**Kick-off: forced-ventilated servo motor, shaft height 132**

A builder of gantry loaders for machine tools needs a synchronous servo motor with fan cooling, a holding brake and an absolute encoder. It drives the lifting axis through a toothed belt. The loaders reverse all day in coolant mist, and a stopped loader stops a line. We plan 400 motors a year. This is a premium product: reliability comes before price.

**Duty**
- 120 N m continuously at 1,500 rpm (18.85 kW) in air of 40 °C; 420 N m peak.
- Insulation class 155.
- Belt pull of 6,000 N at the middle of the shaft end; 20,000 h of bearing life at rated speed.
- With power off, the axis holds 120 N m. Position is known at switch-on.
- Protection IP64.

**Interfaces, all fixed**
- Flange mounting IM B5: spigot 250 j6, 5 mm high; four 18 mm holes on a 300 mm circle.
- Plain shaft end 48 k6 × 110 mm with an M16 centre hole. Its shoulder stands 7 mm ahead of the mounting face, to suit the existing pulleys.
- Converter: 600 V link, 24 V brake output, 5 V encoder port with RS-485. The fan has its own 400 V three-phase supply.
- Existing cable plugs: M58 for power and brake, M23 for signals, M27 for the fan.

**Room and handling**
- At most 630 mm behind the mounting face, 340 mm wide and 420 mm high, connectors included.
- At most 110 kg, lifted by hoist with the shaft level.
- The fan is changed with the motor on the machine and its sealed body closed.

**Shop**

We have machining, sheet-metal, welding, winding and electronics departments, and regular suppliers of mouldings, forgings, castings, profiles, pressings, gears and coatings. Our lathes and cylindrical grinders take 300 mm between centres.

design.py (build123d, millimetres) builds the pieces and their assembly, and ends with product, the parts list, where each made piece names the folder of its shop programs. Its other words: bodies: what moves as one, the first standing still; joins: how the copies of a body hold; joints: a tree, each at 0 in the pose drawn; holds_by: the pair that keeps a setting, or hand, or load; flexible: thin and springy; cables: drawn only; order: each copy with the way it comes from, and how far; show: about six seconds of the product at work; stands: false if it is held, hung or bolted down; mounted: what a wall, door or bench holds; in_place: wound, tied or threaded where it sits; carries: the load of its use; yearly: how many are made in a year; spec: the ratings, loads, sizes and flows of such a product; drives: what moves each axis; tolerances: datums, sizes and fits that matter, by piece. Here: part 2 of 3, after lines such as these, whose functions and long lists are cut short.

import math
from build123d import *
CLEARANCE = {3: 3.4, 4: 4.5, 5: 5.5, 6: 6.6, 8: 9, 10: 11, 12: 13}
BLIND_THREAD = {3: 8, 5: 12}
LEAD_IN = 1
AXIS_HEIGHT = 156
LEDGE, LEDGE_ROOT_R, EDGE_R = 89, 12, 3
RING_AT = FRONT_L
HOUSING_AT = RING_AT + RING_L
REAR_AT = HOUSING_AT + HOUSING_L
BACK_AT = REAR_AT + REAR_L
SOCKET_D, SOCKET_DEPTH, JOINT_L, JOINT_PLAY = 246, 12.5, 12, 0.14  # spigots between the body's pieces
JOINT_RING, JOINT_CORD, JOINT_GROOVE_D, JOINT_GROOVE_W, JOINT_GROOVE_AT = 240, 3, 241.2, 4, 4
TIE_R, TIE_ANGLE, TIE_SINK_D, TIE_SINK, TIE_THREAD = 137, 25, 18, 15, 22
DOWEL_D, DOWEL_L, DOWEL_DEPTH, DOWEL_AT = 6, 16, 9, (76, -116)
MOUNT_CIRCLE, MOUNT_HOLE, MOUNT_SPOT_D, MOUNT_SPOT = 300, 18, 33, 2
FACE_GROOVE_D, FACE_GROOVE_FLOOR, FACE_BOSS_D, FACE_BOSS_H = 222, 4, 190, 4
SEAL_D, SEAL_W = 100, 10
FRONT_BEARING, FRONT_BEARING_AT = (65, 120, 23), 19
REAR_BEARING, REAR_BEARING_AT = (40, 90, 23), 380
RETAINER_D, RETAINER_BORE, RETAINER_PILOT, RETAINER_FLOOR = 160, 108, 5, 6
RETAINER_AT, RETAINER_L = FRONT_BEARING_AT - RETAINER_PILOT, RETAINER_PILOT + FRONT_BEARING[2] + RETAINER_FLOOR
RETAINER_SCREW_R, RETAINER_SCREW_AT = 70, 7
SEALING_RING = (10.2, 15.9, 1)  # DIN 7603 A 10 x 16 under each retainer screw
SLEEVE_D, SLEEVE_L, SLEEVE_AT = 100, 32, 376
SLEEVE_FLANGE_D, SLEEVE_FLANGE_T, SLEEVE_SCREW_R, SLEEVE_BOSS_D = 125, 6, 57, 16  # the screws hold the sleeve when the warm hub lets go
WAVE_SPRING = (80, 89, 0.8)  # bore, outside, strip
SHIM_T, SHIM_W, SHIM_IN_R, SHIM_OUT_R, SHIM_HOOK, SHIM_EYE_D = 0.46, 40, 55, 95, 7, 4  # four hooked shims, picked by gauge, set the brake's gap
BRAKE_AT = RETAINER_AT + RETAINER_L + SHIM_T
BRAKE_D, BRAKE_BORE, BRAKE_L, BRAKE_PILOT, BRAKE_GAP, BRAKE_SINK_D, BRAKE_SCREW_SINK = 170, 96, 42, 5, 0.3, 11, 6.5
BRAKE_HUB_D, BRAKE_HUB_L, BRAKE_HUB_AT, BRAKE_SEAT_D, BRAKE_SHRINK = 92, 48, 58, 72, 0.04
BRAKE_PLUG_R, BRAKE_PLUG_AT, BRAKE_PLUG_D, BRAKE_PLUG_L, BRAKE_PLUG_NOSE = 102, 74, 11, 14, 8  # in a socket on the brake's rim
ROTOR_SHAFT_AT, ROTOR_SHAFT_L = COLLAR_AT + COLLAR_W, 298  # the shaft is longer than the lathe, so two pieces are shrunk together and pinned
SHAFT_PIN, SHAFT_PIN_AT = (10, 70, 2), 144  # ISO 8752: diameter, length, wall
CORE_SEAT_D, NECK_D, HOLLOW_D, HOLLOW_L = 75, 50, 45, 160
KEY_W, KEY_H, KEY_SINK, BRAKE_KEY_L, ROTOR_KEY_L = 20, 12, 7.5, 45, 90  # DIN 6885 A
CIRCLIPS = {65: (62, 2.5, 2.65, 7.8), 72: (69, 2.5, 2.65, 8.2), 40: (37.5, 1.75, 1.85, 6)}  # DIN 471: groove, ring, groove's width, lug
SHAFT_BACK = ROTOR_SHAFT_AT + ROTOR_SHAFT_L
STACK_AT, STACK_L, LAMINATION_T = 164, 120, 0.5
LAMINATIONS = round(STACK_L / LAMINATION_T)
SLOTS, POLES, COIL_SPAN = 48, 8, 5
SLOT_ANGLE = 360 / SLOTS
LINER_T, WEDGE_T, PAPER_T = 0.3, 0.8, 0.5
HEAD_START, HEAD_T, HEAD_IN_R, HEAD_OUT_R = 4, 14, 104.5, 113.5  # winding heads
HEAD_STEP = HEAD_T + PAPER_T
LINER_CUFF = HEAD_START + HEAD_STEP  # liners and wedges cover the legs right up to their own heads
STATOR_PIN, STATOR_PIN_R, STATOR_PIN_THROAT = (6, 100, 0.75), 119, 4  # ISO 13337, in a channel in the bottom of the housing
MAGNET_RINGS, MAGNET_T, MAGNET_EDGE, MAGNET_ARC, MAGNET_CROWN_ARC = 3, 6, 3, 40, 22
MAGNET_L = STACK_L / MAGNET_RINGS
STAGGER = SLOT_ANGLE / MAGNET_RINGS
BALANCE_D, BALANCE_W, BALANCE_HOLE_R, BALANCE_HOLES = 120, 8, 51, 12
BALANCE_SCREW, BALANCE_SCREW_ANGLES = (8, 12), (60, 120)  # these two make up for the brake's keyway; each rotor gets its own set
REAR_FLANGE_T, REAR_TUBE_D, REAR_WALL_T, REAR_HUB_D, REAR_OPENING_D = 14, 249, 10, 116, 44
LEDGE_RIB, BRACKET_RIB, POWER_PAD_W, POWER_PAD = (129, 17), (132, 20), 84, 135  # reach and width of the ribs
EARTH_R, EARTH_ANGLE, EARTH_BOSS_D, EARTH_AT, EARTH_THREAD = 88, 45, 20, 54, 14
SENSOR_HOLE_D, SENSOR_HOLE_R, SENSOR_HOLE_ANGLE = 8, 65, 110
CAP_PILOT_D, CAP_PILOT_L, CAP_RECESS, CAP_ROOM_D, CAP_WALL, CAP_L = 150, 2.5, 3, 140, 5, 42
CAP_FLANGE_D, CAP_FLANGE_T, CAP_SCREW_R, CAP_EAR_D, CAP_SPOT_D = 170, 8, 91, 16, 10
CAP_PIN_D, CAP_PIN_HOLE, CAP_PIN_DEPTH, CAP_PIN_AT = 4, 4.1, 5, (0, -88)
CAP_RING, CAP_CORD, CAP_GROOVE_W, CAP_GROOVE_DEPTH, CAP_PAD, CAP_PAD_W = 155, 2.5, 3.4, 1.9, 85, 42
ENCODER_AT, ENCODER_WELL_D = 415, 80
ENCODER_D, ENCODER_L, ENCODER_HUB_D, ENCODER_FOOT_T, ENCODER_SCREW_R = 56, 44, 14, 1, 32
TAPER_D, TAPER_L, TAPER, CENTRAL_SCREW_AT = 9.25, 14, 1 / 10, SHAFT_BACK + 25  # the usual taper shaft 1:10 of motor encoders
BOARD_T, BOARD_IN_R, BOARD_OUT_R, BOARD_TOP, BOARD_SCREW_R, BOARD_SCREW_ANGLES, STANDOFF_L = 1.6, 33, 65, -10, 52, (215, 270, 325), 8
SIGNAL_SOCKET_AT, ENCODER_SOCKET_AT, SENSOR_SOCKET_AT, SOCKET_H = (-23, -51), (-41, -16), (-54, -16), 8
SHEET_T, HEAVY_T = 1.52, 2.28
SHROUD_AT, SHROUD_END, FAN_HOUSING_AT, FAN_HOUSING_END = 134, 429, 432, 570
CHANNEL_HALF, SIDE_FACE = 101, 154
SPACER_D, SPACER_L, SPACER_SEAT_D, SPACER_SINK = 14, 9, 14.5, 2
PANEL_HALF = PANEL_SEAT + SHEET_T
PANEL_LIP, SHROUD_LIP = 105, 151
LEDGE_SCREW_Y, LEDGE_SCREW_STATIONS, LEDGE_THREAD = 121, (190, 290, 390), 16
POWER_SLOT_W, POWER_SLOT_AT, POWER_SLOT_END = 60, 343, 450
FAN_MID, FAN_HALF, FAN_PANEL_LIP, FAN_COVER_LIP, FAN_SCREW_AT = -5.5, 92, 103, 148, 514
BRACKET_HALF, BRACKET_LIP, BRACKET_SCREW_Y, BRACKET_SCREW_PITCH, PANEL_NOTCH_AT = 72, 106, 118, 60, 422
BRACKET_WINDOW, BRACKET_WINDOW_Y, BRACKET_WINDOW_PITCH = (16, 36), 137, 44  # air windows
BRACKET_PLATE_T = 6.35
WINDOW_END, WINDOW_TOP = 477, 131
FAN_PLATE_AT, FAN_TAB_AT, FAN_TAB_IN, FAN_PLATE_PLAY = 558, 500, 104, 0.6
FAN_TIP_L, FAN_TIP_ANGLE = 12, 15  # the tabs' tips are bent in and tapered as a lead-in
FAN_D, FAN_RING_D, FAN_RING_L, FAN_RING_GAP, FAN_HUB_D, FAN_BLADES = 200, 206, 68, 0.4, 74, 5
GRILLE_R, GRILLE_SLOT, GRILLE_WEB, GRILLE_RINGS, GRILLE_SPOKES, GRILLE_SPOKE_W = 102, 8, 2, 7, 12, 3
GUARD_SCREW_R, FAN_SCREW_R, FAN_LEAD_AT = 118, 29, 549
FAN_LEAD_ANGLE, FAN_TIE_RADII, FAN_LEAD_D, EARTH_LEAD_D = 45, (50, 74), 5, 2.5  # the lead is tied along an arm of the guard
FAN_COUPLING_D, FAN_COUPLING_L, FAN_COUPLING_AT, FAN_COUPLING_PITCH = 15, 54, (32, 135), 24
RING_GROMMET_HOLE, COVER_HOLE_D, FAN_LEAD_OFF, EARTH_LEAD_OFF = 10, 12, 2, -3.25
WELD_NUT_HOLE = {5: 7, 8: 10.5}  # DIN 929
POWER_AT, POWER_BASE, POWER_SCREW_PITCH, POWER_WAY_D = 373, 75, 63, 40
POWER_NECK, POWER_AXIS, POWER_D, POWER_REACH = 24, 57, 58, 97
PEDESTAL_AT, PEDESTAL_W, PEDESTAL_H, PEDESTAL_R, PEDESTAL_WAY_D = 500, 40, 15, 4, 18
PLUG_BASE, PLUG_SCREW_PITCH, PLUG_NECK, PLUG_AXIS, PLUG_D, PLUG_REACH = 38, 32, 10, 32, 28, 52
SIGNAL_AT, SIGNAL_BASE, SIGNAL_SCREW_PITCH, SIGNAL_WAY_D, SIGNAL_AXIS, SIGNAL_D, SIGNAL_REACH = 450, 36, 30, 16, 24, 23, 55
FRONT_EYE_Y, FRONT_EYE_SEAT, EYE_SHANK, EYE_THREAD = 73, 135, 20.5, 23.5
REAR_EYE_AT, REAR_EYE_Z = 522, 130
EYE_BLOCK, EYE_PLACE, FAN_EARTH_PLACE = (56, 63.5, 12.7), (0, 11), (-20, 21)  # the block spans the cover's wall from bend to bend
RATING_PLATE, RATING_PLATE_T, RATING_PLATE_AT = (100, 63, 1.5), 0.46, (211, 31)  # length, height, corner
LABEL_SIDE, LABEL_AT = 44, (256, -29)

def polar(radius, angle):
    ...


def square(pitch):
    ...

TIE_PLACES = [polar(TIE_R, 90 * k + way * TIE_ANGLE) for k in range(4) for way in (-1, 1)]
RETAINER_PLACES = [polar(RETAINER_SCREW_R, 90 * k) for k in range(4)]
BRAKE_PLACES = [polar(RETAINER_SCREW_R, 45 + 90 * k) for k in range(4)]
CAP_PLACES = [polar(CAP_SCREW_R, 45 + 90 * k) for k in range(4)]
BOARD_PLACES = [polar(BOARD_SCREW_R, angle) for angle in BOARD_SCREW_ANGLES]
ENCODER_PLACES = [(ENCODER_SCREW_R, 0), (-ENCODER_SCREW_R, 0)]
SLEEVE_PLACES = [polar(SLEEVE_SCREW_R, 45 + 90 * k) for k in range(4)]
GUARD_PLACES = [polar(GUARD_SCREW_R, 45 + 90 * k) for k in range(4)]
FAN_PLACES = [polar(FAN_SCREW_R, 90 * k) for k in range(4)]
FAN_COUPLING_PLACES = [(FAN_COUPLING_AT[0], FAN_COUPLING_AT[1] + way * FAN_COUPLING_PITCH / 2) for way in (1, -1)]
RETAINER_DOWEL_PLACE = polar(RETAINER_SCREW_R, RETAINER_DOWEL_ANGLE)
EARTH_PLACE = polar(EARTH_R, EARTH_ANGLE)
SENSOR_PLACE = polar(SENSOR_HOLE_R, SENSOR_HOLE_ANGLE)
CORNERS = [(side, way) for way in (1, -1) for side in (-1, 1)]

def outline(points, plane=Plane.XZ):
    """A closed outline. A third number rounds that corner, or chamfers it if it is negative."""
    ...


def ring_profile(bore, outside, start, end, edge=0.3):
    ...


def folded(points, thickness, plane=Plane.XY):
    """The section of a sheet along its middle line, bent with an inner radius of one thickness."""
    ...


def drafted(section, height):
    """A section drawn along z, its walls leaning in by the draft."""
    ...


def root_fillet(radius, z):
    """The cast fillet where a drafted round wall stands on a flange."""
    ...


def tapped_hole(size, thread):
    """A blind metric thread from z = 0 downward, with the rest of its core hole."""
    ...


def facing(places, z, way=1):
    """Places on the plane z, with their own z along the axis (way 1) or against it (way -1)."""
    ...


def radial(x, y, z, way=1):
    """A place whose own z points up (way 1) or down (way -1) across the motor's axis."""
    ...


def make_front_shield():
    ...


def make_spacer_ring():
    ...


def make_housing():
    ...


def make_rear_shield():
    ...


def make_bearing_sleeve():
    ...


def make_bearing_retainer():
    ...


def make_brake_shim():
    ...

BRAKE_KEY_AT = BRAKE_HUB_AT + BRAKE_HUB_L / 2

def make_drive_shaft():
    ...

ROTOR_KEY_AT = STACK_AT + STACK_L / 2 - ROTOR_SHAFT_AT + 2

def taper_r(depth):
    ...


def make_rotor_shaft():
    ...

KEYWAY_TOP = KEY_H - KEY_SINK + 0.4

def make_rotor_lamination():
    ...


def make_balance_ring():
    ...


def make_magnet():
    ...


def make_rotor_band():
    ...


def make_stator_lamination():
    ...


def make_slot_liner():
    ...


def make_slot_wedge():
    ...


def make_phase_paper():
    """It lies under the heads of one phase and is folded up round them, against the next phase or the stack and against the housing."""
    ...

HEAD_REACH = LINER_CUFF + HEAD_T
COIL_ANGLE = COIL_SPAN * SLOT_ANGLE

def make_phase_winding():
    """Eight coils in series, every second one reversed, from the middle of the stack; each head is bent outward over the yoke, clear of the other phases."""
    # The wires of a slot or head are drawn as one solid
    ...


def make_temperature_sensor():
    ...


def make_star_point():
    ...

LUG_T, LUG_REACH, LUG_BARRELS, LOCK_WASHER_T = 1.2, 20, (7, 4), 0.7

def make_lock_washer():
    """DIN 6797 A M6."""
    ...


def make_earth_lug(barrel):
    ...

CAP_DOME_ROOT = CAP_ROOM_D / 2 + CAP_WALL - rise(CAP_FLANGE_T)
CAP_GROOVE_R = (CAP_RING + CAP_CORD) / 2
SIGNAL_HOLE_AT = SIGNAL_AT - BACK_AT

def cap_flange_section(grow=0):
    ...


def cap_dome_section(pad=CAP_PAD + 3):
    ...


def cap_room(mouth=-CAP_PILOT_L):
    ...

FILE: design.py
def make_encoder_cap():
    with BuildPart() as cap:
        add(drafted(cap_flange_section(), CAP_FLANGE_T))
        add(drafted(cap_dome_section(), CAP_L))
        revolve(root_fillet(CAP_DOME_ROOT, CAP_FLANGE_T), Axis.Z)
        revolve(outline([(0, -CAP_PILOT_L), ((CAP_PILOT_D - JOINT_PLAY) / 2, -CAP_PILOT_L, -0.5), ((CAP_PILOT_D - JOINT_PLAY) / 2, 0), (0, 0)]), Axis.Z)
        revolve(cap_room(), Axis.Z, mode=Mode.SUBTRACT)
        split(bisect_by=Plane.XZ.offset(-CAP_PAD), keep=Keep.TOP)
        with BuildSketch():
            Circle(CAP_GROOVE_R + CAP_GROOVE_W / 2)
            Circle(CAP_GROOVE_R - CAP_GROOVE_W / 2, mode=Mode.SUBTRACT)
        extrude(amount=CAP_GROOVE_DEPTH, mode=Mode.SUBTRACT)
        with Locations(*facing(CAP_PLACES, CAP_FLANGE_T)):
            CounterBoreHole(CLEARANCE[5] / 2, CAP_SPOT_D / 2, MOUNT_SPOT)
        with Locations(CAP_PIN_AT):
            Hole(CAP_PIN_HOLE / 2)
        with Locations(radial(0, CAP_PAD, SIGNAL_HOLE_AT)):
            Hole(SIGNAL_WAY_D / 2, 20)
            with Locations(*square(SIGNAL_SCREW_PITCH)):
                add(tapped_hole(3, BLIND_THREAD[3]), mode=Mode.SUBTRACT)
    return cap.part


def make_encoder_body():
    """The sealed case on its stator coupling; z = 0 lies on the floor of the well."""
    # The coupling's straps are drawn as one plate
    case, neck = ENCODER_D / 2, ENCODER_D / 2 - 8
    with BuildPart() as body:
        with BuildSketch():
            SlotOverall(2 * ENCODER_SCREW_R + 10, 24)
            with Locations(*ENCODER_PLACES):
                Circle(CLEARANCE[3] / 2, mode=Mode.SUBTRACT)
        extrude(amount=ENCODER_FOOT_T)
        revolve(outline([(0, ENCODER_FOOT_T), (neck, ENCODER_FOOT_T), (neck, 5), (case, 5, -1), (case, ENCODER_L, 2), (0, ENCODER_L)]), Axis.Z)
        Hole(ENCODER_HUB_D / 2 + 0.05)
    return body.part


def make_encoder_shaft():
    """z = 0 lies on the end of the rotor shaft."""
    hub, end = ENCODER_HUB_D / 2, ENCODER_AT + ENCODER_L - 2 - SHAFT_BACK
    with BuildPart() as shaft:
        revolve(outline([(0, -TAPER_L), (taper_r(TAPER_L), -TAPER_L, -0.3), (taper_r(-2), 2), (hub, 2, -0.3), (hub, end, -0.3), (0, end)]), Axis.Z)
        with Locations((0, 0, end)):
            CounterBoreHole(CLEARANCE[5] / 2, 9.5 / 2, end + SHAFT_BACK - CENTRAL_SCREW_AT)
    return shaft.part


def encoder_board_section():
    """Half a ring under the encoder."""
    with BuildSketch() as sketch:
        Circle(BOARD_OUT_R)
        Circle(BOARD_IN_R, mode=Mode.SUBTRACT)
        with Locations((0, BOARD_TOP)):
            Rectangle(3 * BOARD_OUT_R, 2 * BOARD_OUT_R, align=(Align.CENTER, Align.MIN), mode=Mode.SUBTRACT)
        fillet([v for v in sketch.vertices() if abs(v.Y - BOARD_TOP) < 0.01], 2)
        with Locations(*BOARD_PLACES):
            Circle(CLEARANCE[3] / 2, mode=Mode.SUBTRACT)
    return sketch.sketch


def make_encoder_board():
    with BuildPart() as board:
        extrude(encoder_board_section(), BOARD_T)
    return board.part


def make_board_socket(ways):
    """JST PH top-entry header, 2 mm pitch, with its keyed plug."""
    with BuildPart() as socket:
        with Locations((0, -0.55)):
            Box(2 * ways + 3.9, 4.5, 6, align=(Align.CENTER, Align.CENTER, Align.MIN))
            Box(2 * ways + 1.8, 4, SOCKET_H, align=(Align.CENTER, Align.CENTER, Align.MIN))
    return socket.part


STANDOFF_THREAD = 6

def make_standoff():
    with BuildPart() as standoff:
        with BuildSketch():
            RegularPolygon(5.5 / 2, 6, major_radius=False)
        extrude(amount=STANDOFF_L)
        Cylinder(3 / 2, STANDOFF_THREAD, align=(Align.CENTER, Align.CENTER, Align.MAX))
        with Locations((0, 0, STANDOFF_L)):
            Hole(3 / 2, STANDOFF_THREAD)
    return standoff.part


# ---- Shroud and fan housing: z along the motor from each piece's front edge

SHROUD_L, FAN_HOUSING_L = SHROUD_END - SHROUD_AT, FAN_HOUSING_END - FAN_HOUSING_AT
SHROUD_HOLES = [station - SHROUD_AT for station in LEDGE_SCREW_STATIONS]
SHEET_HOLE = 9.5
FAN_COVER_SEAT = FAN_HALF - HEAVY_T - SHEET_T


def hat_line(seat, lip):
    """The middle line of a channel with two feet that stand on the height seat."""
    foot, wall, top = seat + SHEET_T / 2, CHANNEL_HALF - SHEET_T / 2, AXIS_HEIGHT - SHEET_T / 2
    return [(-lip, foot), (-wall, foot), (-wall, top), (wall, top), (wall, foot), (lip, foot)]


def channel_line(half, lip, thickness):
    """The middle line of a side panel on the +x side."""
    web, flange = SIDE_FACE - thickness / 2, half - thickness / 2
    return [(lip, -flange), (web, -flange), (web, flange), (lip, flange)]


def make_lower_shroud():
    with BuildPart() as shroud:
        extrude(folded(hat_line(PANEL_HALF, SHROUD_LIP), SHEET_T), SHROUD_L, dir=(0, 0, 1))
        with Locations(*[radial(side * LEDGE_SCREW_Y, PANEL_HALF, z) for side in (-1, 1) for z in SHROUD_HOLES]):
            Hole(SHEET_HOLE / 2)
    return shroud.part


def make_upper_shroud():
    with BuildPart() as shroud:
        add(make_lower_shroud())
        with BuildSketch(Plane.ZX.offset(AXIS_HEIGHT)):
            with Locations((POWER_SLOT_AT - SHROUD_AT, 0)):
                RectangleRounded(SHROUD_L, POWER_SLOT_W, 2, align=(Align.MIN, Align.CENTER))
        extrude(amount=-SHEET_T, mode=Mode.SUBTRACT)
    return shroud.part


def make_far_side_panel():
    with BuildPart() as panel:
        extrude(folded(channel_line(PANEL_HALF, PANEL_LIP, SHEET_T), SHEET_T), SHROUD_L, dir=(0, 0, 1))
        with Locations(*[radial(LEDGE_SCREW_Y, 0, z) for z in SHROUD_HOLES]):
            Hole(SHEET_HOLE / 2)
        with BuildSketch(Plane.YZ.offset(SIDE_FACE)):  # clears the bracket of the fan housing
            with Locations((FAN_MID, PANEL_NOTCH_AT - SHROUD_AT)):
                RectangleRounded(2 * BRACKET_HALF + 2, 20, 1, align=(Align.CENTER, Align.MIN))
        extrude(amount=-SHEET_T, mode=Mode.SUBTRACT)
    return panel.part


def make_near_side_panel():
    with BuildPart() as panel:
        add(mirror(make_far_side_panel(), Plane.YZ, mode=Mode.PRIVATE))
    return panel.part


def make_shroud_spacer():
    with BuildPart() as spacer:
        revolve(outline(ring_profile(CLEARANCE[8], SPACER_D, 0, SPACER_L)), Axis.Z)
    return spacer.part


FAN_HOLE = FAN_SCREW_AT - FAN_HOUSING_AT
BRACKET_FACE = BACK_AT - FAN_HOUSING_AT
FAN_PANEL_START = BRACKET_FACE + 2 * HEAVY_T


def make_fan_side_panel():
    """A channel about its own middle, with a bracket folded in at the front that is bolted to the rear shield."""
    web, bracket = SIDE_FACE - HEAVY_T / 2, BRACKET_FACE + HEAVY_T / 2
    with BuildPart() as panel:
        extrude(folded(channel_line(FAN_HALF, FAN_PANEL_LIP, HEAVY_T), HEAVY_T, Plane.XY.offset(FAN_PANEL_START + 1)), FAN_HOUSING_L - FAN_PANEL_START - 1, dir=(0, 0, 1))
        extrude(folded([(BRACKET_LIP, bracket), (web, bracket), (web, 20)], HEAVY_T, Plane.XZ), BRACKET_HALF, both=True)
        with BuildSketch(Plane.XY.offset(BRACKET_FACE)):
            with Locations((BRACKET_SCREW_Y, 0)):
                with GridLocations(0, BRACKET_SCREW_PITCH, 1, 2):
                    Circle(SHEET_HOLE / 2)
            with Locations((BRACKET_WINDOW_Y, 0)):
                with GridLocations(0, BRACKET_WINDOW_PITCH, 1, 3):
                    RectangleRounded(*BRACKET_WINDOW, 3)
        extrude(amount=HEAVY_T, mode=Mode.SUBTRACT)
        with Locations(radial(LEDGE_SCREW_Y, 0, FAN_HOLE)):
            Hole(SHEET_HOLE / 2)
    return panel.part


BRACKET_PLATE_END = SIDE_FACE - 2 * HEAVY_T


def bracket_plate_section():
    """A comb that backs the bracket and the posts between its windows; it takes the rear lifting eye's load to the screws."""
    window_start = BRACKET_WINDOW_Y - BRACKET_WINDOW[0] / 2
    with BuildSketch() as sketch:
        with Locations((BRACKET_LIP, 0)):
            RectangleRounded(BRACKET_PLATE_END - BRACKET_LIP, 2 * BRACKET_HALF, 1, align=(Align.MIN, Align.CENTER))
        with Locations((window_start, 0)):
            with GridLocations(0, BRACKET_WINDOW_PITCH, 1, 3):
                RectangleRounded(2 * BRACKET_WINDOW[0], BRACKET_WINDOW[1], 3, align=(Align.MIN, Align.CENTER), mode=Mode.SUBTRACT)
        with Locations((BRACKET_SCREW_Y, 0)):
            with GridLocations(0, BRACKET_SCREW_PITCH, 1, 2):
                Circle(CLEARANCE[8] / 2, mode=Mode.SUBTRACT)
    return sketch.sketch


def make_bracket_plate():
    with BuildPart() as plate:
        extrude(bracket_plate_section(), BRACKET_PLATE_T)
    return plate.part


def make_lower_fan_cover():
    with BuildPart() as cover:
        extrude(folded(hat_line(FAN_COVER_SEAT - FAN_MID, FAN_COVER_LIP), SHEET_T), FAN_HOUSING_L, dir=(0, 0, 1))
        with Locations(*[radial(side * LEDGE_SCREW_Y, 0, FAN_HOLE) for side in (-1, 1)]):
            Hole(SHEET_HOLE / 2)
    return cover.part


def make_upper_fan_cover():
    with BuildPart() as cover:
        extrude(folded(hat_line(FAN_COVER_SEAT + FAN_MID, FAN_COVER_LIP), SHEET_T), FAN_HOUSING_L, dir=(0, 0, 1))
        with Locations(*[radial(side * LEDGE_SCREW_Y, 0, FAN_HOLE) for side in (-1, 1)]):
            Hole(SHEET_HOLE / 2)
        with BuildSketch(Plane.ZX.offset(AXIS_HEIGHT)):
            RectangleRounded(2 * (POWER_SLOT_END - FAN_HOUSING_AT), POWER_SLOT_W, 2)
            with Locations((PEDESTAL_AT - FAN_HOUSING_AT, 0)):
                Circle(COVER_HOLE_D / 2)
                with Locations(*square(PLUG_SCREW_PITCH)):
                    Circle(CLEARANCE[3] / 2)
        extrude(amount=-SHEET_T, mode=Mode.SUBTRACT)
        with BuildSketch(Plane.YZ.offset(-SIDE_FACE)):  # window for the signal plug
            RectangleRounded(2 * WINDOW_TOP, 2 * (WINDOW_END - FAN_HOUSING_AT), 1)
            with Locations((REAR_EYE_Z, REAR_EYE_AT - FAN_HOUSING_AT)):
                Circle(CLEARANCE[12] / 2)
        extrude(amount=SIDE_FACE - CHANNEL_HALF + SHEET_T, mode=Mode.SUBTRACT)
    return cover.part


FAN_PLATE_ARM = SIDE_FACE - HEAVY_T - FAN_PLATE_PLAY
FAN_PLATE_NECK, FAN_PLATE_TOP = CHANNEL_HALF - SHEET_T - FAN_PLATE_PLAY, AXIS_HEIGHT - SHEET_T - FAN_PLATE_PLAY
FAN_TAB_SEAT = FAN_COVER_SEAT - FAN_PLATE_PLAY  # the screws spring the tabs out against the covers' feet
FAN_PLATE_FLAT = FAN_TAB_SEAT - 2 * HEAVY_T


def fan_plate_section():
    """The flat part of the fan plate, between the bends of its four tabs."""
    with BuildSketch() as sketch:
        RectangleRounded(2 * FAN_PLATE_NECK, 2 * FAN_PLATE_TOP, 3)
        with Locations((0, FAN_MID)):
            Rectangle(2 * FAN_PLATE_ARM, 2 * FAN_PLATE_FLAT)
            with GridLocations(FAN_PLATE_NECK + FAN_TAB_IN, 2 * FAN_PLATE_FLAT, 2, 2):
                SlotOverall(12, FAN_TAB_IN - FAN_PLATE_NECK, rotation=90, mode=Mode.SUBTRACT)
        Circle(FAN_RING_D / 2, mode=Mode.SUBTRACT)
        with Locations(*GUARD_PLACES):
            Circle(WELD_NUT_HOLE[5] / 2, mode=Mode.SUBTRACT)
        with Locations(*FAN_COUPLING_PLACES):
            Circle(CLEARANCE[4] / 2, mode=Mode.SUBTRACT)
    return sketch.sketch


def make_fan_plate():
    tab, knee, (ahead, inward) = FAN_TAB_SEAT - HEAVY_T / 2, FAN_TAB_AT - FAN_PLATE_AT, polar(FAN_TIP_L, FAN_TIP_ANGLE)
    with BuildPart() as plate:
        extrude(fan_plate_section(), HEAVY_T)
        for side, way in CORNERS:
            line = [(FAN_MID + way * height, z) for height, z in ((FAN_PLATE_FLAT - 5, HEAVY_T / 2), (tab, HEAVY_T / 2), (tab, knee), (tab - inward, knee - ahead))]
            extrude(folded(line, HEAVY_T, Plane.YZ.offset(side * FAN_TAB_IN)), FAN_PLATE_ARM - FAN_TAB_IN, dir=(side, 0, 0))
        for side in (1, -1):
            taper = [(FAN_PLATE_ARM + inward, knee + ahead), (FAN_PLATE_ARM - 2 * inward, knee - 2 * ahead), (FAN_PLATE_ARM + inward, knee - 2 * ahead)]
            extrude(outline([(side * x, z) for x, z in taper]), AXIS_HEIGHT, both=True, mode=Mode.SUBTRACT)
        with Locations(*[radial(side * LEDGE_SCREW_Y, 0, FAN_SCREW_AT - FAN_PLATE_AT) for side in (-1, 1)]):
            Hole(WELD_NUT_HOLE[8] / 2)
    return plate.part


def make_fan_ring():
    with BuildPart() as ring:
        with BuildSketch():
            Circle(FAN_RING_D / 2 + SHEET_T)
            Circle(FAN_RING_D / 2, mode=Mode.SUBTRACT)
            Rectangle(FAN_RING_GAP, FAN_RING_D, align=(Align.CENTER, Align.MAX), mode=Mode.SUBTRACT)  # welded seam
        extrude(amount=FAN_RING_L)
        with Locations(Rot(0, 0, FAN_LEAD_ANGLE - 90) * radial(0, FAN_RING_D / 2, FAN_LEAD_AT - FAN_PLATE_AT + FAN_RING_L)):
            Hole(RING_GROMMET_HOLE / 2, 5)
    return ring.part


def fan_grille_section():
    """It keeps a finger that comes through the side window from the blades."""
    with BuildSketch(mode=Mode.PRIVATE) as slots:
        for k in range(GRILLE_RINGS):
            outside = GRILLE_R - k * (GRILLE_SLOT + GRILLE_WEB)
            Circle(outside)
            Circle(outside - GRILLE_SLOT, mode=Mode.SUBTRACT)
        with PolarLocations(GRILLE_R, GRILLE_SPOKES):
            Rectangle(2 * GRILLE_R, GRILLE_SPOKE_W, mode=Mode.SUBTRACT)
    with BuildSketch() as sketch:
        Circle(FAN_RING_D / 2 + SHEET_T)
        add(slots.sketch, mode=Mode.SUBTRACT)
    return sketch.sketch


def make_fan_grille():
    with BuildPart() as grille:
        extrude(fan_grille_section(), HEAVY_T)
    return grille.part


def make_eye_block():
    with BuildPart() as block:
        Box(*EYE_BLOCK, align=(Align.CENTER, Align.CENTER, Align.MIN))
        with Locations(EYE_PLACE):
            Hole(12 / 2)
        with Locations(FAN_EARTH_PLACE):
            Hole(6 / 2)
    return block.part


def make_pedestal():
    with BuildPart() as pedestal:
        with BuildSketch():
            RectangleRounded(PEDESTAL_W, PEDESTAL_W, PEDESTAL_R)
            Circle(PEDESTAL_WAY_D / 2, mode=Mode.SUBTRACT)
            with Locations(*square(PLUG_SCREW_PITCH)):
                Circle(3 / 2, mode=Mode.SUBTRACT)
        extrude(amount=PEDESTAL_H)
        chamfer(pedestal.faces().sort_by(Axis.Z)[-1].outer_wire().edges(), LEAD_IN)
    return pedestal.part


def make_rating_plate():
    with BuildPart() as plate:
        with BuildSketch():
            RectangleRounded(*RATING_PLATE)
        extrude(amount=RATING_PLATE_T)
    return plate.part


# ---- Bought parts

def make_warning_label():
    with BuildPart() as label:
        extrude(outline([(*polar(LABEL_SIDE / math.sqrt(3), 90 + 120 * k), 2) for k in range(3)], Plane.XY), 0.2)
    return label.part


def make_screw(size, length):
    """ISO 4762."""
    head, key = {3: (5.5, 2.5), 4: (7, 3), 5: (8.5, 4), 6: (10, 5), 8: (13, 6), 10: (16, 8)}[size]
    with BuildPart() as screw:
        revolve(outline([(0, -length), (size / 2, -length, -min(0.6, 0.12 * size)), (size / 2, 0), (head / 2, 0), (head / 2, size, -size / 10), (0, size)]), Axis.Z)
        with BuildSketch(Plane.XY.offset(size)):
            RegularPolygon(key / 2, 6, major_radius=False)
        extrude(amount=-0.55 * size, mode=Mode.SUBTRACT)
    return screw.part


def make_set_screw(size, length):
    """ISO 4026."""
    with BuildPart() as screw:
        revolve(outline([(0, -length), (size / 2, -length, -0.6), (size / 2, 0), (0, 0)]), Axis.Z)
        with BuildSketch():
            RegularPolygon(size / 4, 6, major_radius=False)
        extrude(amount=-0.58 * size, mode=Mode.SUBTRACT)
    return screw.part


def make_sealing_ring():
    bore, outside, thickness = SEALING_RING
    with BuildPart() as ring:
        Cylinder(outside / 2, thickness, align=(Align.CENTER, Align.CENTER, Align.MIN))
        Hole(bore / 2)
    return ring.part


WASHER_T = 1.6


def make_washer():
    """ISO 7089 M8."""
    with BuildPart() as washer:
        Cylinder(8, WASHER_T, align=(Align.CENTER, Align.CENTER, Align.MIN))
        Hole(4.2)
    return washer.part


WELD_NUTS = {5: (10, 4, 0.7), 8: (14, 6.5, 0.9)}  # DIN 929: across flats, height, pilot


def make_weld_nut(size):
    flats, height, pilot = WELD_NUTS[size]
    with BuildPart() as nut:
        with BuildSketch():
            RegularPolygon(flats / 2, 6, major_radius=False)
        extrude(amount=height - pilot)
        Cylinder(WELD_NUT_HOLE[size] / 2 - 0.1, pilot, align=(Align.CENTER, Align.CENTER, Align.MAX))
        Hole(size / 2)
    return nut.part


def make_dowel(d, length):
    with BuildPart() as dowel:
        revolve(outline([(0, 0), (d / 2, 0, -d / 10), (d / 2, length, -d / 10), (0, length)]), Axis.Z)
    return dowel.part


def make_spring_pin(d, length, wall):
    """As fitted, about its middle; the slot faces +x."""
    with BuildPart() as pin:
        revolve(outline([(d / 2 - wall, -length / 2), (d / 2, -length / 2, -0.6 * wall), (d / 2, length / 2, -0.6 * wall), (d / 2 - wall, length / 2)]), Axis.Z)
        Box(d, 0.4, length, align=(Align.MIN, Align.CENTER, Align.CENTER), mode=Mode.SUBTRACT)
    return pin.part


def make_key(length):
    with BuildPart() as key:
        with BuildSketch():
            SlotOverall(length, KEY_W, rotation=90)
        extrude(amount=KEY_H)
        chamfer(key.edges().filter_by(Plane.XY), 0.6)
    return key.part


def make_circlip(size):
    root, thickness, _, lug = CIRCLIPS[size]
    with BuildPart() as clip:
        with BuildSketch():
            with Locations((0, -0.2 * lug)):
                Circle(root / 2 + 0.6 * lug)
            with GridLocations(1.3 * lug, 0, 2, 1):
                with Locations((0, root / 2 + lug / 2 - 0.5)):
                    Circle(lug / 2)
                    Circle(lug / 5, mode=Mode.SUBTRACT)
            Circle(root / 2, mode=Mode.SUBTRACT)
            Rectangle(0.4 * lug, root, align=(Align.CENTER, Align.MIN), mode=Mode.SUBTRACT)
        extrude(amount=thickness)
    return clip.part


def make_o_ring(bore, cord):
    with BuildPart() as ring:
        Torus((bore + cord) / 2, cord / 2)
    return ring.part


def make_inner_ring(bore, outside, width):
    ball, pitch = 0.3 * (outside - bore), (bore + outside) / 4
    with BuildPart() as ring:
        revolve(outline(ring_profile(bore, bore + 0.32 * (outside - bore), 0, width, width / 18)), Axis.Z)
        with Locations((0, 0, width / 2)):
            Torus(pitch, ball / 2 + 0.02, mode=Mode.SUBTRACT)
    return ring.part


def make_outer_ring(bore, outside, width):
    # With both shields, and the row of balls as one ring
    ball, pitch = 0.3 * (outside - bore), (bore + outside) / 4
    with BuildPart() as ring:
        revolve(outline(ring_profile(outside - 0.26 * (outside - bore), outside, 0, width, width / 18)), Axis.Z)
        for start in (0.06 * width, 0.9 * width):
            with BuildSketch(Plane.XY.offset(start)):
                Circle(outside / 2 - 1)
                Circle(bore / 2 + 0.16 * (outside - bore) + 0.1, mode=Mode.SUBTRACT)
            extrude(amount=0.04 * width)
        with Locations((0, 0, width / 2)):
            Torus(pitch, ball / 2)
    return ring.part


WAVE_ROOM = SLEEVE_AT + SLEEVE_L - REAR_BEARING_AT - REAR_BEARING[2]


def make_wave_spring():
    bore, outside, strip = WAVE_SPRING
    lift = (WAVE_ROOM - strip) / 2
    edges = [Edge.make_spline([(*polar(d / 2, 7.5 * k), lift * (1 + math.cos(math.radians(30 * k)))) for k in range(48)], periodic=True) for d in (bore, outside)]
    with BuildPart() as spring:
        add(Solid.extrude(Face.make_surface_from_curves(*edges), (0, 0, strip)))
    return spring.part


def make_shaft_seal():
    """DIN 3760 A: the lip stands 0.3 into the shaft."""
    shaft, case = FRONT_BEARING[0] / 2, SEAL_D / 2 + 0.1
    with BuildPart() as seal:
        revolve(outline([(shaft + 1.5, 0), (shaft + 7, 0), (shaft + 8, 1), (case - 4, 1), (case - 3, 0), (case, 0, -0.5), (case, SEAL_W, -1), (case - 2.5, SEAL_W), (case - 2.5, 3.5), (shaft + 4, 3.5),
                         (shaft + 4, SEAL_W - 1), (shaft + 1.5, SEAL_W - 1), (shaft - 0.3, SEAL_W - 3), (shaft + 1.5, 3)]), Axis.Z)
    return seal.part


def make_brake_body():
    """Magnet, coil and both poles, with the coil's socket on the rim."""
    with BuildPart() as body:
        revolve(outline([(BRAKE_BORE / 2, -BRAKE_PILOT), (RETAINER_BORE / 2 - 0.04, -BRAKE_PILOT, -0.5), (RETAINER_BORE / 2 - 0.04, 0), (BRAKE_D / 2, 0, -1), (BRAKE_D / 2, BRAKE_L, -1), (BRAKE_D / 2 - 7, BRAKE_L), (BRAKE_D / 2 - 7, BRAKE_L - 2),
                         (BRAKE_BORE / 2 + 16, BRAKE_L - 2), (BRAKE_BORE / 2 + 16, BRAKE_L), (BRAKE_BORE / 2, BRAKE_L)]), Axis.Z)
        with Locations(*facing(BRAKE_PLACES, 0, -1)):
            add(tapped_hole(6, 14), mode=Mode.SUBTRACT)
        with BuildSketch(Plane.XY.offset(BRAKE_PLUG_AT - BRAKE_AT)):
            with Locations((0, BRAKE_PLUG_R - BRAKE_PLUG_D)):
                SlotCenterToCenter(2 * BRAKE_PLUG_D, BRAKE_PLUG_D + 2, rotation=90)
        extrude(amount=-BRAKE_PLUG_L)
        with Locations((0, BRAKE_PLUG_R, BRAKE_PLUG_AT - BRAKE_AT)):
            Hole(BRAKE_PLUG_NOSE / 2, BRAKE_PLUG_NOSE + 0.5)
    return body.part


def make_brake_plug():
    nose, grip = BRAKE_PLUG_NOSE / 2, BRAKE_PLUG_D / 2
    with BuildPart() as plug:
        revolve(outline([(0, -BRAKE_PLUG_NOSE), (nose, -BRAKE_PLUG_NOSE, -0.5), (nose, 0), (grip, 0), (grip, BRAKE_PLUG_L, 2), (0, BRAKE_PLUG_L)]), Axis.Z)
    return plug.part


def make_brake_armature():
    """Hub, flat spring and armature disc, riveted together."""
    face, hub = BRAKE_AT + BRAKE_L + BRAKE_GAP - BRAKE_HUB_AT, BRAKE_HUB_D / 2
    with BuildPart() as armature:
        revolve(outline([(BRAKE_SEAT_D / 2, 0, -0.5), (hub, 0, -1), (hub, face + 8), (hub + 16, face + 8), (hub + 16, face + 7), (hub + 8, face + 7), (hub + 8, face), (BRAKE_D / 2, face), (BRAKE_D / 2, face + 7), (hub + 24, face + 7),
                         (hub + 24, face + 8), (hub + 29, face + 8), (hub + 29, BRAKE_HUB_L, -1), (BRAKE_SEAT_D / 2, BRAKE_HUB_L, -1.2)]), Axis.Z)
        Box(KEY_W + 0.04, BRAKE_SEAT_D / 2 + KEYWAY_TOP, BRAKE_HUB_L, align=(Align.CENTER, Align.MIN, Align.MIN), mode=Mode.SUBTRACT)
    return armature.part


def make_lifting_eye():
    """DIN 580 M12; the swivelling eye at the rear is drawn in the same form."""
    with BuildPart() as eye:
        revolve(outline([(0, -EYE_SHANK), (6, -EYE_SHANK, -1), (6, 0), (15, 0), (15, 4, 1.5), (9, 10), (0, 10)]), Axis.Z)
        with Locations((0, 0, 26.5)):
            Torus(21, 5.5, rotation=(0, 90, 0))
    return eye.part


def make_fan_motor():
    """Stator and flange of the external-rotor motor; z = 0 lies on the guard."""
    with BuildPart() as motor:
        revolve(outline([(0, 0), (0, -54), (FAN_HUB_D / 2 - 6, -54, -2), (FAN_HUB_D / 2 - 6, -14), (FAN_HUB_D / 2 - 1, -14), (FAN_HUB_D / 2 - 1, 0, -1)]), Axis.Z)
        with Locations(*FAN_PLACES):
            add(tapped_hole(4, 8), mode=Mode.SUBTRACT)
    return motor.part


def make_fan_impeller():
    hub = FAN_HUB_D / 2
    with BuildPart(mode=Mode.PRIVATE) as blade:
        for radius, chord, pitch, sweep in ((hub - 4.5, 38, 48, 0), (66, 58, 32, 3), (FAN_D / 2, 78, 23, 8)):
            with BuildSketch(Plane.YZ.offset(radius)):
                with Locations(Location((sweep, -37), pitch)):
                    with BuildLine():
                        ThreePointArc((-chord / 2, 0), (0, 0.06 * chord), (chord / 2, 0))
                        ThreePointArc((-chord / 2, 1.2), (0, 0.06 * chord + 1.6), (chord / 2, 1.2))
                        Line((-chord / 2, 0), (-chord / 2, 1.2))
                        Line((chord / 2, 0), (chord / 2, 1.2))
                    add(make_face(mode=Mode.PRIVATE))
        loft()
        Cylinder(FAN_D / 2, 200, mode=Mode.INTERSECT)
    with BuildPart() as impeller:
        revolve(outline([(0, -15), (0, -62), (hub, -62, 8), (hub, -15)]), Axis.Z)
        with PolarLocations(0, FAN_BLADES):
            add(blade.part)
        Cylinder(hub - 5.9, 54.1, align=(Align.CENTER, Align.CENTER, Align.MAX), mode=Mode.SUBTRACT)
    return impeller.part


GUARD_T, GUARD_ARM_W = 2.5, 6


def make_fan_guard():
    with BuildPart() as guard:
        with BuildSketch():
            Circle(FAN_HUB_D / 2 + 2)
            with PolarLocations(GUARD_SCREW_R / 2, 4, 45):
                Rectangle(GUARD_SCREW_R, GUARD_ARM_W)
            with Locations(*GUARD_PLACES):
                Circle(7)
                Circle(CLEARANCE[5] / 2, mode=Mode.SUBTRACT)
            with Locations(*FAN_PLACES):
                Circle(CLEARANCE[4] / 2, mode=Mode.SUBTRACT)
        extrude(amount=GUARD_T)
        with BuildSketch(Plane.XY.offset(GUARD_T)):
            for radius in range(102, 45, -8):
                Circle(radius + 0.8)
                Circle(radius - 0.8, mode=Mode.SUBTRACT)
        extrude(amount=1.6)
    return guard.part


def make_lead_tie():
    """Round an arm of the guard, which runs along x, and the fan's lead in front of it."""
    lead = FAN_LEAD_D / 2
    with BuildPart() as tie:
        with BuildSketch(Plane.YZ):
            for grow, mode in ((1, Mode.ADD), (0, Mode.SUBTRACT)):
                half, top, low = GUARD_ARM_W / 2 + grow, GUARD_T + grow, -FAN_LEAD_D - grow
                add(outline([(half, top), (-half, top), (-half, low, lead + grow), (half, low, lead + grow)], Plane.XY), mode=mode)
        extrude(amount=1.25, both=True)
        with Locations((0, GUARD_ARM_W / 2 + 2.5, GUARD_T / 2)):
            Box(4.5, 4, 4.5)
    return tie.part


COUPLING_AXIS, COUPLING_FOOT, COUPLING_CONTACT_D = FAN_COUPLING_D / 2 + 1, 8, 1.5
COUPLING_CONTACTS = [Location((0, y, z - COUPLING_AXIS), (0, 90, 0)) for y, z in square(3)]


def make_fan_coupling():
    """Both halves, mated, along x; the foot of one half lies on the fan plate at z = 0."""
    r, end = FAN_COUPLING_D / 2, FAN_COUPLING_L / 2
    with BuildPart() as coupling:
        barrel = [(-end, 0), (-end, r - 2, -1), (8 - end, r - 2), (8 - end, r, -0.5), (end - 8, r, -0.5), (end - 8, r - 2), (end, r - 2, -1), (end, 0)]
        revolve(outline(barrel, Plane.XY.offset(-COUPLING_AXIS)), Axis((0, 0, -COUPLING_AXIS), (1, 0, 0)))
        with BuildSketch():
            SlotCenterToCenter(FAN_COUPLING_PITCH, 10, rotation=90)
            with GridLocations(0, FAN_COUPLING_PITCH, 1, 2):
                Circle(4 / 2, mode=Mode.SUBTRACT)
        extrude(amount=-COUPLING_FOOT)
        with Locations(*COUPLING_CONTACTS):
            Hole(COUPLING_CONTACT_D / 2)
    return coupling.part


def make_coupling_contact():
    # Pin, socket and their terminals are drawn as one
    with BuildPart() as contact:
        Cylinder(COUPLING_CONTACT_D / 2, FAN_COUPLING_L)
    return contact.part


def make_ring_grommet():
    bore, hole, rim = FAN_LEAD_D / 2, RING_GROMMET_HOLE / 2, RING_GROMMET_HOLE / 2 + 1.5
    with BuildPart() as grommet:
        revolve(outline([(bore, -1.6), (rim, -1.6, 0.7), (rim, 0), (hole, 0), (hole, SHEET_T), (rim, SHEET_T), (rim, SHEET_T + 1.6, 0.7), (bore, SHEET_T + 1.6)]), Axis.Z)
    return grommet.part


COVER_GROMMET_L, LEAD_BUSH_L, SENSOR_BUSH_L = 10, 18, REAR_WALL_T - CAP_RECESS


def make_cover_grommet():
    """It is squeezed in the pedestal's bore and on both leads, and so seals the back of the fan connector; z = 0 lies on the cover."""
    neck, body = COVER_HOLE_D / 2, PEDESTAL_WAY_D / 2 + 1
    with BuildPart() as grommet:
        revolve(outline([(0, -3), (neck, -3, -0.5), (neck, 0), (body, 0), (body, COVER_GROMMET_L, -2), (0, COVER_GROMMET_L)]), Axis.Z)
        for off, d in ((FAN_LEAD_OFF, FAN_LEAD_D), (EARTH_LEAD_OFF, EARTH_LEAD_D)):
            with Locations((off, 0)):
                Hole(d / 2)
    return grommet.part


def make_bush(bore, hole, length):
    with BuildPart() as bush:
        revolve(outline(ring_profile(bore, hole + 0.2, -length, 0, 0.5)), Axis.Z)
    return bush.part


INSERT_L = 0.42  # of a connector's reach


def base_thickness(width):
    return round(width / 11)


def make_connector_base(width, pitch, screw, neck, d):
    """The four-hole flange in which an angled receptacle swivels."""
    with BuildPart() as base:
        with BuildSketch():
            RectangleRounded(width, width, (width - pitch) / 2)
            with Locations(*square(pitch)):
                Circle(CLEARANCE[screw] / 2, mode=Mode.SUBTRACT)
        extrude(amount=base_thickness(width))
        revolve(outline([(0, 0), (0.46 * d, 0), (0.46 * d, neck, -d / 50), (0, neck)]), Axis.Z)
        Hole(0.4 * d)
    return base.part


def make_connector_elbow(neck, axis, d, reach, spigot=True):
    """The die-cast shell: a column, and a barrel toward -y with its locking groove and thread."""
    r, column = d / 2, 0.45 * d
    with BuildPart() as elbow:
        revolve(outline([(0, neck), (column, neck, -d / 50), (column, axis + 1.05 * r, d / 7), (0, axis + 1.05 * r)]), Axis.Z)
        with BuildSketch(Plane.XZ.offset(0.12 * d)):
            with Locations((0, axis)):
                RectangleRounded(0.82 * d, 1.04 * d, 0.2 * d)
        with BuildSketch(Plane.XZ.offset(0.54 * reach)):
            with Locations((0, axis)):
                RectangleRounded(1.01 * d, 1.01 * d, 0.48 * d)
        loft()
        with Locations(Location((0, 0, axis), (90, 0, 0))):
            barrel = [(0, 0.5 * reach), (r - 0.3, 0.5 * reach), (r - 0.3, 0.67 * reach), (0.93 * r, 0.68 * reach), (0.93 * r, 0.71 * reach), (r, 0.72 * reach), (r, 0.77 * reach), (0.93 * r, 0.78 * reach),
                      (0.93 * r, 0.81 * reach), (r, 0.82 * reach), (r, reach, -d / 50), (0, reach)]
            add(Solid.revolve(outline(barrel).face(), 360, Axis.Z))
            with Locations((0, 0, reach)):
                Hole(0.88 * r, INSERT_L * reach)
            Cylinder(0.7 * r, reach, align=(Align.CENTER, Align.CENTER, Align.MIN), mode=Mode.SUBTRACT)
        with Locations(*[(side * 0.42 * d, -0.43 * reach, axis - 0.1 * d) for side in (-1, 1)]):  # bosses of the lid's screws
            Cylinder(0.075 * d, 0.5 * d)
        with Locations(*[(*polar(column - 0.02 * d, angle), neck + 1) for angle in (45, 135)]):
            Cylinder(0.07 * d, axis + 0.7 * r - neck, align=(Align.CENTER, Align.CENTER, Align.MIN))
        if spigot:
            revolve(outline([(0, 1), (0.4 * d - 0.05, 1), (0.4 * d - 0.05, neck), (0, neck)]), Axis.Z)
        Cylinder(0.32 * d, axis + 0.5 * r, align=(Align.CENTER, Align.CENTER, Align.MIN), mode=Mode.SUBTRACT)
    return elbow.part


def contact_places(d):
    """Three phases and earth, then the two brake contacts."""
    return [(*polar(0.2 * d, 90 * k), 0.035 * d) for k in range(4)] + [(*polar(0.3 * d, angle), 0.02 * d) for angle in (45, 135)]


def make_connector_insert(d, reach):
    """z points out of the mouth, and z = 0 lies in it."""
    r = 0.44 * d
    with BuildPart() as insert:
        revolve(outline([(0, -INSERT_L * reach), (r, -INSERT_L * reach), (r, 0), (0.9 * r, 0), (0.9 * r, -0.2 * reach), (0, -0.2 * reach)]), Axis.Z)
        for x, y, radius in contact_places(d):
            with Locations((x, y)):
                Hole(radius)
    return insert.part


def make_contact(radius, reach):
    with BuildPart() as pin:
        revolve(outline([(0, -INSERT_L * reach), (radius, -INSERT_L * reach), (radius, -0.04 * reach, 0.9 * radius), (0, -0.04 * reach)]), Axis.Z)
    return pin.part

def make_signal_connector():
    with BuildPart() as connector:
        add(make_connector_base(SIGNAL_BASE, SIGNAL_SCREW_PITCH, 3, 8, SIGNAL_D))
        add(make_connector_elbow(8, SIGNAL_AXIS, SIGNAL_D, SIGNAL_REACH, spigot=False))
    return connector.part


def make_dust_cap():
    with BuildPart() as cap:
        revolve(outline([(0, 0), (SIGNAL_D / 2, 0), (SIGNAL_D / 2, -9), (SIGNAL_D / 2 + 2, -9), (SIGNAL_D / 2 + 2, 0), (17, 3), (17, 10, 2), (0, 10)]), Axis.Z)
    return cap.part


# ---- Places in the product: x along the shaft, the floor under the shroud

def on_axis(station, turn=0):
    return Location(Plane((station, 0, AXIS_HEIGHT), (0, 1, 0), (1, 0, 0))) * Rot(0, 0, turn)


def along(places, station, way=1):
    return [on_axis(station) * place for place in facing(places, 0, way)]


def upright(station, y, height, way=1):
    return Location((station, y, AXIS_HEIGHT + height), (0 if way > 0 else 180, 0, 0))


def sideways(station, y, height):
    """z toward the viewer."""
    return Location((station, y, AXIS_HEIGHT + height), (90, 0, 0))


def point(station, radius, angle):
    y, z = polar(radius, angle)
    return [station, y, AXIS_HEIGHT + z]


STACK_MID = STACK_AT + STACK_L / 2
BOARD_AT = BACK_AT - CAP_RECESS + STANDOFF_L
PEDESTAL_TOP = AXIS_HEIGHT + PEDESTAL_H
PHASES = [(STACK_MID + (1 - k) * HEAD_STEP, 90 + (4 * k - 3.5) * SLOT_ANGLE) for k in range(3)]  # station and first slot of U, V, W
SLOT_PHASES = {(round(angle / SLOT_ANGLE - 0.5) + leg) % (SLOTS // POLES): station for station, angle in PHASES for leg in (0, COIL_SPAN)}
LINER_PLACES = [on_axis(SLOT_PHASES[k % (SLOTS // POLES)] - STACK_L / 2 - LINER_CUFF, (k + 0.5) * SLOT_ANGLE) for k in range(SLOTS)]
PAPER_PLACES = [along([(0, 0)], STACK_MID + way * (STACK_L / 2 + HEAD_START - PAPER_T + k * HEAD_STEP), way)[0] for way in (-1, 1) for k in range(3)]
HEAD_BACK = PHASES[0][0] + STACK_L / 2 + HEAD_REACH
SENSOR_ANGLE, STAR_ANGLE = PHASES[0][1] + 360 / POLES + COIL_ANGLE / 2, PHASES[0][1] - 3 * 360 / POLES + COIL_ANGLE / 2
HEAD_R = (HEAD_IN_R + HEAD_OUT_R) / 2
LEDGE_PLACES = [(station, side * LEDGE_SCREW_Y, way) for side, way in CORNERS for station in LEDGE_SCREW_STATIONS]
JOINT_RING_STATIONS = [face + way * (JOINT_GROOVE_AT + JOINT_GROOVE_W / 2) for face, way in ((RING_AT, -1), (HOUSING_AT, 1), (REAR_AT, -1))]
POWER_MOUTH = sideways(POWER_AT, -POWER_REACH, POWER_PAD + POWER_AXIS)
SIGNAL_MOUTH = sideways(SIGNAL_AT, -SIGNAL_REACH, CAP_PAD + SIGNAL_AXIS)
PLUG_MOUTH = sideways(PEDESTAL_AT, -PLUG_REACH, PEDESTAL_TOP + PLUG_AXIS)
EYE_BLOCK_PLACE = sideways(REAR_EYE_AT, EYE_BLOCK[2] + SHEET_T - CHANNEL_HALF, REAR_EYE_Z - EYE_PLACE[1])
EARTH_POINTS = [along([EARTH_PLACE], REAR_AT + EARTH_AT, -1)[0] * Rot(0, 0, 180), EYE_BLOCK_PLACE * facing([FAN_EARTH_PLACE], 0, -1)[0] * Rot(0, 0, 90)]  # body and fan housing, both on bare metal

if __name__ == "__main__":
    stator_lamination, rotor_lamination, liner, wedge, winding, magnet = make_stator_lamination(), make_rotor_lamination(), make_slot_liner(), make_slot_wedge(), make_phase_winding(), make_magnet()
    balance_ring, fan_side_panel, spacer, washer, eye = make_balance_ring(), make_fan_side_panel(), make_shroud_spacer(), make_washer(), make_lifting_eye()
    assembly = Compound(children=[
        on_axis(0) * make_front_shield(),  # Front shield-1
        on_axis(RING_AT) * make_spacer_ring(),  # Spacer ring-1
        on_axis(HOUSING_AT) * make_housing(),  # Housing-1
        on_axis(REAR_AT) * make_rear_shield(),  # Rear shield-1
        *[on_axis(station) * make_o_ring(JOINT_RING, JOINT_CORD) for station in JOINT_RING_STATIONS],  # Body O-ring
        *[along([DOWEL_AT], station - DOWEL_L / 2)[0] * make_dowel(DOWEL_D, DOWEL_L) for station in (RING_AT, HOUSING_AT, REAR_AT)],  # Body dowel
        *[place * make_screw(10, 120) for place in along(TIE_PLACES, TIE_SINK, -1)],  # Front bolt
        *[place * make_screw(10, 30) for place in along(TIE_PLACES, REAR_AT + REAR_FLANGE_T - MOUNT_SPOT)],  # Rear bolt
        *[on_axis(STACK_AT + STACK_L - (k + 1) * LAMINATION_T) * stator_lamination for k in range(LAMINATIONS)],  # Stator lamination
        on_axis(STACK_MID) * Pos(0, -STATOR_PIN_R) * Rot(0, 0, -90) * make_spring_pin(*STATOR_PIN),  # Stator pin-1
        *[place * liner for place in LINER_PLACES],  # Slot liner
        *[place * wedge for place in LINER_PLACES],  # Slot wedge
        *[place * make_phase_paper() for place in PAPER_PLACES],  # Phase paper
        *[on_axis(station, angle) * winding for station, angle in PHASES],  # Phase coils
        on_axis(HEAD_BACK, SENSOR_ANGLE) * Pos(HEAD_R, 0) * make_temperature_sensor(),  # Temperature sensor-1
        on_axis(HEAD_BACK, STAR_ANGLE) * Pos(HEAD_R - 1, 0) * make_star_point(),  # Star point-1
        EARTH_POINTS[0] * make_earth_lug(LUG_BARRELS[0]),  # Earth lug-1
        EARTH_POINTS[1] * make_earth_lug(LUG_BARRELS[1]),  # Fan earth lug-1
        *[place * Pos(0, 0, LUG_T) * make_lock_washer() for place in EARTH_POINTS],  # Earth washer
        *[place * Pos(0, 0, LUG_T + LOCK_WASHER_T) * make_screw(6, 12) for place in EARTH_POINTS],  # Earth screw
        on_axis(0) * make_drive_shaft(),  # Drive shaft-1
        on_axis(ROTOR_SHAFT_AT) * make_rotor_shaft(),  # Rotor shaft-1
        on_axis(SHAFT_PIN_AT) * radial(0, 0, 0) * make_spring_pin(*SHAFT_PIN),  # Shaft pin-1
        *[on_axis(ROTOR_SHAFT_AT, turn) * radial(0, CORE_SEAT_D / 2 - KEY_SINK, ROTOR_KEY_AT) * make_key(ROTOR_KEY_L) for turn in (0, 180)],  # Rotor key
        *[on_axis(STACK_AT + STACK_L - (k + 1) * LAMINATION_T) * rotor_lamination for k in range(LAMINATIONS)],  # Rotor lamination
        *[on_axis(station) * balance_ring for station in (STACK_AT + STACK_L, STACK_AT - BALANCE_W)],  # Balance ring
        *[place * make_set_screw(*BALANCE_SCREW) for place in along([polar(BALANCE_HOLE_R, angle) for angle in BALANCE_SCREW_ANGLES], STACK_AT - BALANCE_SCREW[1] - 0.5, -1)],  # Balancing screw
        *[on_axis(STACK_AT + ring * MAGNET_L, 360 * k / POLES + (ring - 1) * STAGGER) * magnet for ring in range(MAGNET_RINGS) for k in range(POLES)],  # Magnet
        on_axis(STACK_AT) * make_rotor_band(),  # Rotor band-1
        on_axis(-FACE_BOSS_H + 1) * make_shaft_seal(),  # Shaft seal-1
        on_axis(FRONT_BEARING_AT - CIRCLIPS[65][1]) * make_circlip(65),  # Front circlip-1
        on_axis(FRONT_BEARING_AT) * make_inner_ring(*FRONT_BEARING),  # Front bearing inner ring-1
        on_axis(FRONT_BEARING_AT) * make_outer_ring(*FRONT_BEARING),  # Front bearing outer ring-1
        on_axis(RETAINER_AT) * make_bearing_retainer(),  # Bearing retainer-1
        along([RETAINER_DOWEL_PLACE], RETAINER_AT - DOWEL_L / 2)[0] * make_dowel(DOWEL_D, DOWEL_L),  # Retainer dowel-1
        *[place * make_screw(10, 25) for place in along(RETAINER_PLACES, RETAINER_SCREW_AT, -1)],  # Retainer screw
        *[place * make_sealing_ring() for place in along(RETAINER_PLACES, RETAINER_SCREW_AT)],  # Sealing ring
        *[on_axis(BRAKE_AT - SHIM_T, 45 + 90 * k) * make_brake_shim() for k in range(4)],  # Brake shim
        on_axis(BRAKE_AT) * make_brake_body(),  # Brake body-1
        along([(0, BRAKE_PLUG_R)], BRAKE_PLUG_AT)[0] * make_brake_plug(),  # Brake plug-1
        *[place * make_screw(6, 40) for place in along(BRAKE_PLACES, RETAINER_AT + BRAKE_SCREW_SINK, -1)],  # Brake screw
        on_axis(BRAKE_HUB_AT) * make_brake_armature(),  # Brake armature-1
        on_axis(0) * radial(0, BRAKE_SEAT_D / 2 - KEY_SINK, BRAKE_KEY_AT) * make_key(BRAKE_KEY_L),  # Brake key-1
        on_axis(BRAKE_HUB_AT - CIRCLIPS[72][1]) * make_circlip(72),  # Brake circlip-1
        on_axis(REAR_BEARING_AT) * make_inner_ring(*REAR_BEARING),  # Rear bearing inner ring-1
        on_axis(REAR_BEARING_AT) * make_outer_ring(*REAR_BEARING),  # Rear bearing outer ring-1
        on_axis(REAR_BEARING_AT + REAR_BEARING[2]) * make_circlip(40),  # Rear circlip-1
        on_axis(REAR_BEARING_AT + REAR_BEARING[2]) * make_wave_spring(),  # Wave spring-1
        on_axis(SLEEVE_AT) * make_bearing_sleeve(),  # Bearing sleeve-1
        *[place * make_screw(5, 16) for place in along(SLEEVE_PLACES, SLEEVE_AT - SLEEVE_FLANGE_T, -1)],  # Sleeve screw
        on_axis(SHAFT_BACK) * make_encoder_shaft(),  # Encoder shaft-1
        on_axis(CENTRAL_SCREW_AT) * make_screw(5, 50),  # Central screw-1
        on_axis(ENCODER_AT) * make_encoder_body(),  # Encoder body-1
        *[place * make_screw(3, 8) for place in along(ENCODER_PLACES, ENCODER_AT + ENCODER_FOOT_T)],  # Spring screw
        *[place * make_standoff() for place in along(BOARD_PLACES, BOARD_AT - STANDOFF_L)],  # Board standoff
        on_axis(BOARD_AT) * make_encoder_board(),  # Encoder board-1
        *[place * make_screw(3, 6) for place in along(BOARD_PLACES, BOARD_AT + BOARD_T)],  # Board screw
        along([SIGNAL_SOCKET_AT], BOARD_AT + BOARD_T)[0] * make_board_socket(4),  # Signal socket-1
        along([ENCODER_SOCKET_AT], BOARD_AT + BOARD_T)[0] * make_board_socket(5),  # Encoder socket-1
        along([SENSOR_SOCKET_AT], BOARD_AT + BOARD_T)[0] * make_board_socket(2),  # Sensor socket-1
        along([SENSOR_PLACE], BACK_AT - CAP_RECESS)[0] * make_bush(2, SENSOR_HOLE_D, SENSOR_BUSH_L),  # Sensor bush-1
        on_axis(BACK_AT) * make_encoder_cap(),  # Encoder cap-1
        on_axis(BACK_AT + CAP_GROOVE_DEPTH / 2) * make_o_ring(CAP_RING, CAP_CORD),  # Cap O-ring-1
        along([CAP_PIN_AT], BACK_AT - CAP_PIN_DEPTH)[0] * make_dowel(CAP_PIN_D, 2 * CAP_PIN_DEPTH),  # Cap dowel-1
        *[place * make_screw(5, 16) for place in along(CAP_PLACES, BACK_AT + CAP_FLANGE_T - MOUNT_SPOT)],  # Cap screw
        upright(SIGNAL_AT, 0, CAP_PAD) * make_signal_connector(),  # Signal connector-1
        SIGNAL_MOUTH * make_connector_insert(SIGNAL_D, SIGNAL_REACH),  # Signal connector insert-1
        *[SIGNAL_MOUTH * Pos(x, y) * make_contact(radius, SIGNAL_REACH) for x, y, radius in contact_places(SIGNAL_D)[:4]],  # Signal contact
        SIGNAL_MOUTH * make_dust_cap(),  # Dust cap-1
        upright(SIGNAL_AT, 0, CAP_PAD) * make_bush(4, SIGNAL_WAY_D, LEAD_BUSH_L),  # Lead bush-1
        *[upright(SIGNAL_AT + x, y, CAP_PAD + base_thickness(SIGNAL_BASE)) * make_screw(3, 10) for x, y in square(SIGNAL_SCREW_PITCH)],  # Signal connector screw
        upright(POWER_AT, 0, POWER_PAD) * make_connector_base(POWER_BASE, POWER_SCREW_PITCH, 5, POWER_NECK, POWER_D),  # Power connector base-1
        upright(POWER_AT, 0, POWER_PAD) * make_connector_elbow(POWER_NECK, POWER_AXIS, POWER_D, POWER_REACH),  # Power connector elbow-1
        POWER_MOUTH * make_connector_insert(POWER_D, POWER_REACH),  # Power connector insert-1
        *[POWER_MOUTH * Pos(x, y) * make_contact(radius, POWER_REACH) for x, y, radius in contact_places(POWER_D)[:4]],  # Power contact
        *[POWER_MOUTH * Pos(x, y) * make_contact(radius, POWER_REACH) for x, y, radius in contact_places(POWER_D)[4:]],  # Brake contact
        *[upright(POWER_AT + x, y, POWER_PAD + base_thickness(POWER_BASE)) * make_screw(5, 16) for x, y in square(POWER_SCREW_PITCH)],  # Power connector screw
        *[upright(station, y, way * (LEDGE - SPACER_SINK), way) * spacer for station, y, way in LEDGE_PLACES],  # Shroud spacer
        on_axis(SHROUD_AT) * make_near_side_panel(),  # Near side panel-1
        on_axis(SHROUD_AT) * make_far_side_panel(),  # Far side panel-1
        on_axis(SHROUD_AT) * make_upper_shroud(),  # Upper shroud-1
        on_axis(SHROUD_AT, 180) * make_lower_shroud(),  # Lower shroud-1
